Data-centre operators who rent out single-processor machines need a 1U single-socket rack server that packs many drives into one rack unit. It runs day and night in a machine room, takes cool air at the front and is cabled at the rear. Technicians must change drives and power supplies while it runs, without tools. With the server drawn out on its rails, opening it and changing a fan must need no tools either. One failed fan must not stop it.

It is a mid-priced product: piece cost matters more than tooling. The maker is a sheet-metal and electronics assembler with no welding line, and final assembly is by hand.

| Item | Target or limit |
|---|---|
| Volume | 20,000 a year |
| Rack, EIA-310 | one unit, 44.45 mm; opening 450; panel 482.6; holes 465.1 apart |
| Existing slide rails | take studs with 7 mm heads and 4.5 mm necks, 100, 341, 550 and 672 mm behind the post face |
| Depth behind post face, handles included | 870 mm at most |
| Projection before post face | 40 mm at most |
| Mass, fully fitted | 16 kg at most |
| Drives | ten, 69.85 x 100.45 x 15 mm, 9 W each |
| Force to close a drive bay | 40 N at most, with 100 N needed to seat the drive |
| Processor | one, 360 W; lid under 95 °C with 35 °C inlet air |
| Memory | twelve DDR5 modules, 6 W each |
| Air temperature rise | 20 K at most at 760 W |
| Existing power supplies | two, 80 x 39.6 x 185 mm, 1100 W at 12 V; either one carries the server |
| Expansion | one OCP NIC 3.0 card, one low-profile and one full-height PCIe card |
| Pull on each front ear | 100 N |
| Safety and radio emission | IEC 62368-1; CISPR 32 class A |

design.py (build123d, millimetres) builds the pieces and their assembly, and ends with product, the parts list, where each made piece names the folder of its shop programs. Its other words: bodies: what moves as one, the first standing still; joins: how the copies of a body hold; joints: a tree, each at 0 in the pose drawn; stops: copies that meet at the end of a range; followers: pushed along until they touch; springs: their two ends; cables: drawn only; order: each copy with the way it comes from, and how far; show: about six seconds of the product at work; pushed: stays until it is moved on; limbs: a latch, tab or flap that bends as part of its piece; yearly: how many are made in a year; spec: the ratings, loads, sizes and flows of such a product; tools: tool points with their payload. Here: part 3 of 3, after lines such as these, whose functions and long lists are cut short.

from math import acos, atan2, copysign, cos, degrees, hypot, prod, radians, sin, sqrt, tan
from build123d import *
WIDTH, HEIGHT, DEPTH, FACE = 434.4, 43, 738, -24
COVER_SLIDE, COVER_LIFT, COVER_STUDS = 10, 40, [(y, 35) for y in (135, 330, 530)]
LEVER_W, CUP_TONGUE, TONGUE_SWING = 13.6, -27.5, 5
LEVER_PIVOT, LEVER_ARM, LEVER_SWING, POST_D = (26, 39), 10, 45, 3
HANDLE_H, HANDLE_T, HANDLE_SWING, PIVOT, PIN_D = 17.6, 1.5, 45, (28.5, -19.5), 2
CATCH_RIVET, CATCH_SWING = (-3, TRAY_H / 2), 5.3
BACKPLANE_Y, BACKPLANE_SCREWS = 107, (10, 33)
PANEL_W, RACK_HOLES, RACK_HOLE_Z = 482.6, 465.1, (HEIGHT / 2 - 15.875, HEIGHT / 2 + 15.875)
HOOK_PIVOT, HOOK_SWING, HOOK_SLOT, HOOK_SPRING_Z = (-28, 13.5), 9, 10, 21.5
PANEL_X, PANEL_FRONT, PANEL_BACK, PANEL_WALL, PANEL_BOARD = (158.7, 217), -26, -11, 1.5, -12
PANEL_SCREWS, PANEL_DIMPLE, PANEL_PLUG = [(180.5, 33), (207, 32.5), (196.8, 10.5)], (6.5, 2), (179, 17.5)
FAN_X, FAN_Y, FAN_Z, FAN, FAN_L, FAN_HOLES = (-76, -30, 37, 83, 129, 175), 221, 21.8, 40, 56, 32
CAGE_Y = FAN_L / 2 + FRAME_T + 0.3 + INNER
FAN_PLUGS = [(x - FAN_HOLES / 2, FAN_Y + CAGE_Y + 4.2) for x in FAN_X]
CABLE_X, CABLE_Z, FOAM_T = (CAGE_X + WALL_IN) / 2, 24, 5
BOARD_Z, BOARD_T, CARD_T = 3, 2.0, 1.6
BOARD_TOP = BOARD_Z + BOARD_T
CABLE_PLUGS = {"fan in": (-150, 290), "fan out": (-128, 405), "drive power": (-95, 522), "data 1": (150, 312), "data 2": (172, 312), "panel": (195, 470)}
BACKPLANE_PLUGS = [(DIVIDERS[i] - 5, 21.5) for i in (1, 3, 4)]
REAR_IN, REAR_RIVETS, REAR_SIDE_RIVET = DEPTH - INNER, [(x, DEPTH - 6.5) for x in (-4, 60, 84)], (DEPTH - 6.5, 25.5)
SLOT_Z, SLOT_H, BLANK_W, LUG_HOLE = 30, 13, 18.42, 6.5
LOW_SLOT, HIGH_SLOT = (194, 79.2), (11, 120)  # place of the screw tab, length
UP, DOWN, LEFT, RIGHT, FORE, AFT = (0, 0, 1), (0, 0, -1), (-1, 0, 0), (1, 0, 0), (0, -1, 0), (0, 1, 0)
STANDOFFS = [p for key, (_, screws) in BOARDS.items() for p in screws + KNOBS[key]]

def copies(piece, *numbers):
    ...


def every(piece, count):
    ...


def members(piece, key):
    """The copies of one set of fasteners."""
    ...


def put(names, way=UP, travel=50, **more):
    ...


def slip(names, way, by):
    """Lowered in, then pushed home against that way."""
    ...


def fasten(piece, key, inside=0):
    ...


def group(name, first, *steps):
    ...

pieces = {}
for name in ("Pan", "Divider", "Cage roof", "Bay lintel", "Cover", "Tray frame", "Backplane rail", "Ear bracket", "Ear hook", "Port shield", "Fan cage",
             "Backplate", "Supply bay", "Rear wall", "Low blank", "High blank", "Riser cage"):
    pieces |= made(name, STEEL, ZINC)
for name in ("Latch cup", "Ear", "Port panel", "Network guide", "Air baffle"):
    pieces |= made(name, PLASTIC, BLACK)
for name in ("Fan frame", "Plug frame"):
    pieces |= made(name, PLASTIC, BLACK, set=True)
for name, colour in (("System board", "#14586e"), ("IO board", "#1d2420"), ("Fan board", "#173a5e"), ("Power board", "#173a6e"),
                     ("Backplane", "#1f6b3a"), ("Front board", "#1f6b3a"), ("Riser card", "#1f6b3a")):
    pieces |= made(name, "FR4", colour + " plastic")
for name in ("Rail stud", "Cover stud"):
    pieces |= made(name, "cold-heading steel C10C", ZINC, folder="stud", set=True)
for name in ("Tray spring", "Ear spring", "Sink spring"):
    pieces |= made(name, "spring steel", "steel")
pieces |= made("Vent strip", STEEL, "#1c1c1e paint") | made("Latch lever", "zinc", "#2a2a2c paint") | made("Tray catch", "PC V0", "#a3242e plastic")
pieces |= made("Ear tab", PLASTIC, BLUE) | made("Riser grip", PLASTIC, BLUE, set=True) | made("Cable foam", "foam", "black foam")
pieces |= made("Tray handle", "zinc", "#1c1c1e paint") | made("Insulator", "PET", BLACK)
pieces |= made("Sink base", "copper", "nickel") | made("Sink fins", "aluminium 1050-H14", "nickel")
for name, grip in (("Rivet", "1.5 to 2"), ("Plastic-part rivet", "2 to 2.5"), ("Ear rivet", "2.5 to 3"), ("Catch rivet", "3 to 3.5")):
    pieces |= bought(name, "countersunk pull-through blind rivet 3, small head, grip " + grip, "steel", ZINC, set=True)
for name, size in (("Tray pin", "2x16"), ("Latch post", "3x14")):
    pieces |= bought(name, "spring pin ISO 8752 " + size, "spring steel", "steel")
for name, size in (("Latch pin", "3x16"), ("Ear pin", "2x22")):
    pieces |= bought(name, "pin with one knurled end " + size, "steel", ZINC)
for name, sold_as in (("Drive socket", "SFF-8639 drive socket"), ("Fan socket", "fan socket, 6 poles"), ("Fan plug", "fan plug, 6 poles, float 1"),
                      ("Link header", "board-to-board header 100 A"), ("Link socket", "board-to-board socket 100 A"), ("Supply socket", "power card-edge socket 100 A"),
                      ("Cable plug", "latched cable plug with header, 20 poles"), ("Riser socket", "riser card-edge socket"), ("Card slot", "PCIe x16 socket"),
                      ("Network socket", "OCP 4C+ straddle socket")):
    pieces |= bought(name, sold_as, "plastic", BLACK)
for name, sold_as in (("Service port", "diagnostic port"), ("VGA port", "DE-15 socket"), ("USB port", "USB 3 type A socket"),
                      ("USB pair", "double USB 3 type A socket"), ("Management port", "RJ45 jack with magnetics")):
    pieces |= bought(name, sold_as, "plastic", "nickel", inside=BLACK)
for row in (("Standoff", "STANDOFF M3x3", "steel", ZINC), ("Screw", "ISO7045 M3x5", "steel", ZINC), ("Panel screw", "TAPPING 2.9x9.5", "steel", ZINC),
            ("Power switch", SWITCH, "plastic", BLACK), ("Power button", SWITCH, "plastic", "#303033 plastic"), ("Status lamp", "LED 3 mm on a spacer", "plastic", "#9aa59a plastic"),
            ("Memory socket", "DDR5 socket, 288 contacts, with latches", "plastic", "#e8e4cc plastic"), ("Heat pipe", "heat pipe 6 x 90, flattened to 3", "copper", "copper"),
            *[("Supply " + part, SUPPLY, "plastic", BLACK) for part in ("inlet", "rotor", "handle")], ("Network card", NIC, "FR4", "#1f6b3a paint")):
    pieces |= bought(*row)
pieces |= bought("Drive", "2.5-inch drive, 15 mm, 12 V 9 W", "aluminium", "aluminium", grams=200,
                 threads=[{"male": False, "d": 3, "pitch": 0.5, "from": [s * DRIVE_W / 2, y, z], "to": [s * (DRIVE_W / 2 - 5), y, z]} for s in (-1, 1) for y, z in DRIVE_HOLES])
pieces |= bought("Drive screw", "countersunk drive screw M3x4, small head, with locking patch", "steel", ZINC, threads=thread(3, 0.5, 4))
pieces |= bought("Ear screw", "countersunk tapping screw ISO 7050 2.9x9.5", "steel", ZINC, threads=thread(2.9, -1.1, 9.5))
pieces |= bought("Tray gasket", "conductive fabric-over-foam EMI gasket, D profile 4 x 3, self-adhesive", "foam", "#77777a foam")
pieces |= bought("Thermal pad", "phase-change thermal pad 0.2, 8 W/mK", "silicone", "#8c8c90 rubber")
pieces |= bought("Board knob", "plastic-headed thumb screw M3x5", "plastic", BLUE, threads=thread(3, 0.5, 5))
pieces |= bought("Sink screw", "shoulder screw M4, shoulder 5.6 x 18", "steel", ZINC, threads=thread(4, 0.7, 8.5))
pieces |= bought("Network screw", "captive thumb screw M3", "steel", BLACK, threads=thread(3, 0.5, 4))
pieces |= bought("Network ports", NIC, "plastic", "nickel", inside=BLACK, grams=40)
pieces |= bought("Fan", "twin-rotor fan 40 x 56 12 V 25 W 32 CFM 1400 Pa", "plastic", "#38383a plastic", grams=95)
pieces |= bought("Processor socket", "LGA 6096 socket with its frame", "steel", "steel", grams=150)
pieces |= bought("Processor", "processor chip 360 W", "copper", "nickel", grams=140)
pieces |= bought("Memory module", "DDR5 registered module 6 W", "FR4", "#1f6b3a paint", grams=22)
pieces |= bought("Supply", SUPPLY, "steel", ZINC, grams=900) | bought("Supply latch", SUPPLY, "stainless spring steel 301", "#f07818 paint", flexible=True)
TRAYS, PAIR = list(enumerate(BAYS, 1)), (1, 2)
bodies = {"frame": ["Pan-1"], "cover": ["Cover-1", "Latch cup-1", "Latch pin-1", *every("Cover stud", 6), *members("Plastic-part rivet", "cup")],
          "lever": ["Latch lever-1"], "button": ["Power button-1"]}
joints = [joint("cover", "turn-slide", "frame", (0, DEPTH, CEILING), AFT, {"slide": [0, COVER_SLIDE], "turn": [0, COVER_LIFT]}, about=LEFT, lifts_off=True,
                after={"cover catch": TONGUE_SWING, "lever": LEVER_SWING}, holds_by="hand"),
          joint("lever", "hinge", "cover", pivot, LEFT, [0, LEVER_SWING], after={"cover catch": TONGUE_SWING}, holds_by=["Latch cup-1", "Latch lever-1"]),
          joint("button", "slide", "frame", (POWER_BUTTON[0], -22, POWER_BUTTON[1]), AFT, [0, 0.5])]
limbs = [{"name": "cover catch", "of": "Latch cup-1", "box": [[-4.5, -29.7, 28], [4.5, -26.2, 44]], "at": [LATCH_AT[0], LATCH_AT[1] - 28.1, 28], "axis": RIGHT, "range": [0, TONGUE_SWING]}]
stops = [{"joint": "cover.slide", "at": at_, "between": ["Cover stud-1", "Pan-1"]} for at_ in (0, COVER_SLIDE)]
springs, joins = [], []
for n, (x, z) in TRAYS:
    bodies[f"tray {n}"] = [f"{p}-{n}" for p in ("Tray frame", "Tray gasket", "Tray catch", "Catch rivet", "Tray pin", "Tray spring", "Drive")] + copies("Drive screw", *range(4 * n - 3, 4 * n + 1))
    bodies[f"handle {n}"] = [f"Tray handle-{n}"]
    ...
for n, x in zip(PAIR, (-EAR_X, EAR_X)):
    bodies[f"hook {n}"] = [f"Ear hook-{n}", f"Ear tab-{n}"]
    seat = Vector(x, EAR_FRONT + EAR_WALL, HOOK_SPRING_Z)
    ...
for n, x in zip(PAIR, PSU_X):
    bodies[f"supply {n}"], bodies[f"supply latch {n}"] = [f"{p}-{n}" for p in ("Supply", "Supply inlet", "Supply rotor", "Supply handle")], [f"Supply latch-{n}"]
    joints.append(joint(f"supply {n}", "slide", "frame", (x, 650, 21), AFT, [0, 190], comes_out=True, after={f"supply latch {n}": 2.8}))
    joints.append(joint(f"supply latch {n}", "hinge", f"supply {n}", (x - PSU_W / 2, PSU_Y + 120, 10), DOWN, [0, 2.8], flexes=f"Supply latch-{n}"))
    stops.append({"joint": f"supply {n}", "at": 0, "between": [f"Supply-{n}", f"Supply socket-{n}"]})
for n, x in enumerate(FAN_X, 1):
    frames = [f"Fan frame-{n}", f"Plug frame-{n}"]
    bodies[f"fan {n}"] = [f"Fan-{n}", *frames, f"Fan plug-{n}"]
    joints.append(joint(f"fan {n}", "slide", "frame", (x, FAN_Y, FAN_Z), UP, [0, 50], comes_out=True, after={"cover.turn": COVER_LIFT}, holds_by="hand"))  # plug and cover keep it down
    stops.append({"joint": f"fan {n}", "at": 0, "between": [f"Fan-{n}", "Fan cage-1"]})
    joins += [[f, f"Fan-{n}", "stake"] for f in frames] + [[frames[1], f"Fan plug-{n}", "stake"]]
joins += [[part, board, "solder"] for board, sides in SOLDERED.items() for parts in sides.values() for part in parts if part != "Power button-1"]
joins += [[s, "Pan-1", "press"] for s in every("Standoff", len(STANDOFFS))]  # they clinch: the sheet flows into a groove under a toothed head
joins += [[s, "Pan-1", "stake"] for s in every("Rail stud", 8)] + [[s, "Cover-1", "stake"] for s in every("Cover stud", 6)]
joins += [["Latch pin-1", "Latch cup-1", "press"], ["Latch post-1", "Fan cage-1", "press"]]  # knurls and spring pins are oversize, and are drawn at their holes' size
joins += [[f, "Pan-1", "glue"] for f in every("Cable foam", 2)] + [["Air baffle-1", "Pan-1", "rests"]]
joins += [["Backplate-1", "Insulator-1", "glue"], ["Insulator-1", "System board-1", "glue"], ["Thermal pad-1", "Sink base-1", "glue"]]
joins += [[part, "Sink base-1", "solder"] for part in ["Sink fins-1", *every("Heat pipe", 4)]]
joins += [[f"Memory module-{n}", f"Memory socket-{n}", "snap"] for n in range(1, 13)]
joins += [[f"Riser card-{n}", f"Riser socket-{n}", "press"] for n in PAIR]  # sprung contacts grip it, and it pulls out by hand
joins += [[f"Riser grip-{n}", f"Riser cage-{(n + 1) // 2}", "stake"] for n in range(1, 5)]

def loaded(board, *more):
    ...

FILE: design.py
order = [{"put": ["Pan-1"]}, put(every("Standoff", len(STANDOFFS)), DOWN), fasten("Rail stud", -1), fasten("Rail stud", 1),
         put(every("Divider", 6)), fasten("Rivet", "dividers"),
         put("Network guide-1"), fasten("Plastic-part rivet", "guide"), put("Rear wall-1"), fasten("Rivet", "rear wall"), fasten("Rivet", "rear side"),
         put("Supply bay-1"), fasten("Rivet", "supply bay"), fasten("Rivet", "bay leg"), fasten("Rivet", "rear left", 8),
         put("Port shield-1", FORE), fasten("Rivet", "port shield"),
         loaded("Front board-1"), put("@loaded Front board-1", FORE), put("Port panel-1", FORE), fasten("Panel screw", "panel", 22),
         put("Cage roof-1"), fasten("Rivet", "roof"),
         loaded("Backplane-1"), slip("@loaded Backplane-1", AFT, 12), fasten("Screw", "backplane", 8), put("Backplane rail-1"), fasten("Screw", "rail", 18),
         group("cage", "Fan cage-1", put("Latch post-1", RIGHT, 220)), put("@cage"), fasten("Rivet", "fan cage"),
         {"put": ["High blank-1"], "turn": {"at": (sum(HIGH_SLOT), REAR_IN, SLOT_Z), "axis": UP, "angle": 6}, "path": [[-6, -0.6, 0], [0, -20, 0], [0, 0, 50]]},
         {"put": members("Screw", "high blank"), "path": [[8, 0, 0], [0, -20, 0], [0, 0, 50]]},
         {"put": ["Low blank-1"], "turn": {"at": (LOW_SLOT[0] - LOW_SLOT[1], DEPTH, SLOT_Z), "axis": UP, "angle": 9}, "path": [[6, 0.9, 0], [0, 30, 0]]}, fasten("Screw", "low blank", 8),
         loaded("IO board-1"), slip("@loaded IO board-1", FORE, 25),
         loaded("System board-1", put("Insulator-1", DOWN), put("Backplate-1", DOWN)), slip("@loaded System board-1", FORE, 12),
         loaded("Power board-1"), {"put": ["@loaded Power board-1"], "path": [[-5, 0, 0], [0, -30, 0], [0, 0, 50]]},
         loaded("Fan board-1"), put("@loaded Fan board-1"), fasten("Screw", "boards"), fasten("Board knob", "boards"),
         put("Processor-1"), group("sink", "Sink base-1", put(every("Heat pipe", 4)), put("Sink fins-1"), put("Thermal pad-1", DOWN)), put("@sink"),
         put(every("Sink spring", 6)), fasten("Sink screw", "sink"), put(every("Memory module", 12)), put("Air baffle-1"), put(every("Cable foam", 2))]
for n in range(1, 7):
    order += [group(f"fan {n}", f"Fan-{n}", put(f"Fan frame-{n}", FORE), put(f"Plug frame-{n}", AFT), put(f"Fan plug-{n}", AFT)), put(f"@fan {n}")]
for n, s in zip(PAIR, (-1, 1)):
    order += [group(f"riser cage {n}", f"Riser cage-{n}", put(copies("Riser grip", 2 * n - 1, 2 * n), LEFT)),
              loaded(f"Riser card-{n}", put(f"@riser cage {n}", LEFT, 90), put(members("Screw", n - 1), RIGHT, 90)), put(f"@loaded Riser card-{n}"),
              put(f"Ear bracket-{n}", (s, 0, 0)), fasten("Ear rivet", s),
              group(f"hook {n}", f"Ear hook-{n}", put(f"Ear tab-{n}")), {"put": [f"@hook {n}"], "path": [[0, 0, 3.2], [0, -60, 0]]},  # the tab comes on in its mould
              put(f"Ear spring-{n}", FORE), put(f"Ear-{n}", FORE), put(f"Ear pin-{n}", (s, 0, 0)), fasten("Ear screw", s),
              put(bodies[f"supply {n}"] + bodies[f"supply latch {n}"], AFT, 200)]
order += [put(["Network card-1", "Network ports-1"], AFT, 130), put("Network screw-1", AFT)]  # the screw is captive in the card, which slides out again once it is undone
for n, (x, z) in TRAYS:
    order += [group(f"tray {n}", f"Tray frame-{n}", put(f"Tray gasket-{n}"), put(f"Tray catch-{n}", FORE), fasten("Catch rivet", n - 1), put(f"Drive-{n}"),
                    fasten("Drive screw", (n - 1, -1)), fasten("Drive screw", (n - 1, 1))), put(f"@tray {n}", FORE, 135), put(f"Tray spring-{n}", FORE),
              put(f"Tray handle-{n}", FORE, turn={"at": (x + PIVOT[0], PIVOT[1], z), "axis": UP, "angle": 32}), put(f"Tray pin-{n}")]
order += [put("Bay lintel-1", FORE), put("Vent strip-1"), fasten("Rivet", "strip"),
          group("cover", "Cover-1", fasten("Cover stud", -1), fasten("Cover stud", 1)), slip("@cover", AFT, COVER_SLIDE),
          group("latch", "Latch cup-1", put("Latch lever-1"), put("Latch pin-1", RIGHT)), put("@latch"), fasten("Plastic-part rivet", "cup")]


def cable(plug, d, *points):
    return {"d": d, "finish": "black rubber", "through": [["frame", p, way] for p, way in (((*CABLE_PLUGS[plug], BOARD_TOP + 14), UP), *points)]}


def past_fans(s, z):
    return [((s * CABLE_X, FAN_Y + y, z), FORE) for y in (CAGE_Y + 10, -CAGE_Y)]


ends = [((x, BACKPLANE_Y + BOARD_T + 14, z), FORE) for x, z in BACKPLANE_PLUGS]
cables = [cable("fan out", 5, ((-140, 350, 32), FORE), ((*CABLE_PLUGS["fan in"], BOARD_TOP + 14), DOWN)),
          cable("drive power", 5, ((-130, 510, 32), LEFT), ((-CABLE_X, 420, 30), FORE), *past_fans(-1, CABLE_Z), ((-170, 155, CABLE_Z), RIGHT), ends[0]),
          cable("data 1", 5, ((175, 292, 33), RIGHT), *past_fans(1, CABLE_Z), ((150, 165, CABLE_Z), LEFT), ((50, 160, CABLE_Z), LEFT), ends[1]),
          cable("data 2", 5, ((190, 300, 25), RIGHT), *past_fans(1, CABLE_Z - 6), ((150, 150, CABLE_Z - 6), LEFT), ends[2]),
          cable("panel", 4, ((CABLE_X, 420, 31), FORE), *past_fans(1, CABLE_Z + 6), ((PANEL_PLUG[0], PANEL_BOARD + 14, PANEL_PLUG[1]), FORE))]
cables += [{"d": 1.6, "finish": colour + " rubber", "through": [[f"fan {n}", (x + 5, FAN_Y + FAN_L / 2 - 1, z), AFT], [f"fan {n}", (u + 3.5, v, z + 6), LEFT]]}
           for n, x, (u, v) in zip(range(1, 7), FAN_X, FAN_PLUGS) for colour, z in (("red", FAN_Z + 1), ("black", FAN_Z - 1))]
show = [({"button": 0.5, "catch 8": CATCH_SWING, "cover catch": TONGUE_SWING, "supply latch 1": 2.8, "hook 1": HOOK_SWING, "hook 2": HOOK_SWING}, 0.4),
        ({"button": 0, "handle 8": HANDLE_SWING, "hook 1": 0, "hook 2": 0}, 0.6), ({"tray 8": 110, "supply 1": 120}, 1), ({"lever": LEVER_SWING}, 0.8),
        ({"cover.turn": COVER_LIFT}, 1.1), ({"fan 3": 45}, 0.6), ({"fan 3": 0, "tray 8": 0, "supply 1": 0}, 1), ({"handle 8": 0, "supply latch 1": 0}, 0.5)]

product = {
    "name": "1U single-socket rack server", "yearly": 20000, "pieces": pieces, "bodies": bodies, "joins": joins, "joints": joints,
    "stops": stops, "limbs": limbs, "springs": springs, "cables": cables, "order": order,
    "followers": [{"joint": "cover.slide", "between": ["Latch lever-1", "Latch post-1"], "pushed": True}],
    "show": [{"move": moves, "seconds": seconds} for moves, seconds in show],
    "spec": {"size": [PANEL_W, None, HEIGHT], "grams": 14000, "volts": 230, "watts": 760,
             "mates": [["Ear bracket-1", "rack 19 1U"], ["Drive-1", "drive 2.5"], ["Tray frame-1", "drive 2.5 bay"], ["Fan-1", "fan 40"], ["Supply inlet-1", "C14"],
                       ["Management port-1", "RJ45 jack"], ["Memory module-1", "DIMM"], ["Network card-1", "OCP NIC"], ["High blank-1", "PCIe bracket"]],
             "swap": {"pull": FORE, "grip": "Tray handle-8", "release": "catch 8", "tools": False},
             "air": {"in": FORE, "watts": 760, "rise": 18}}}
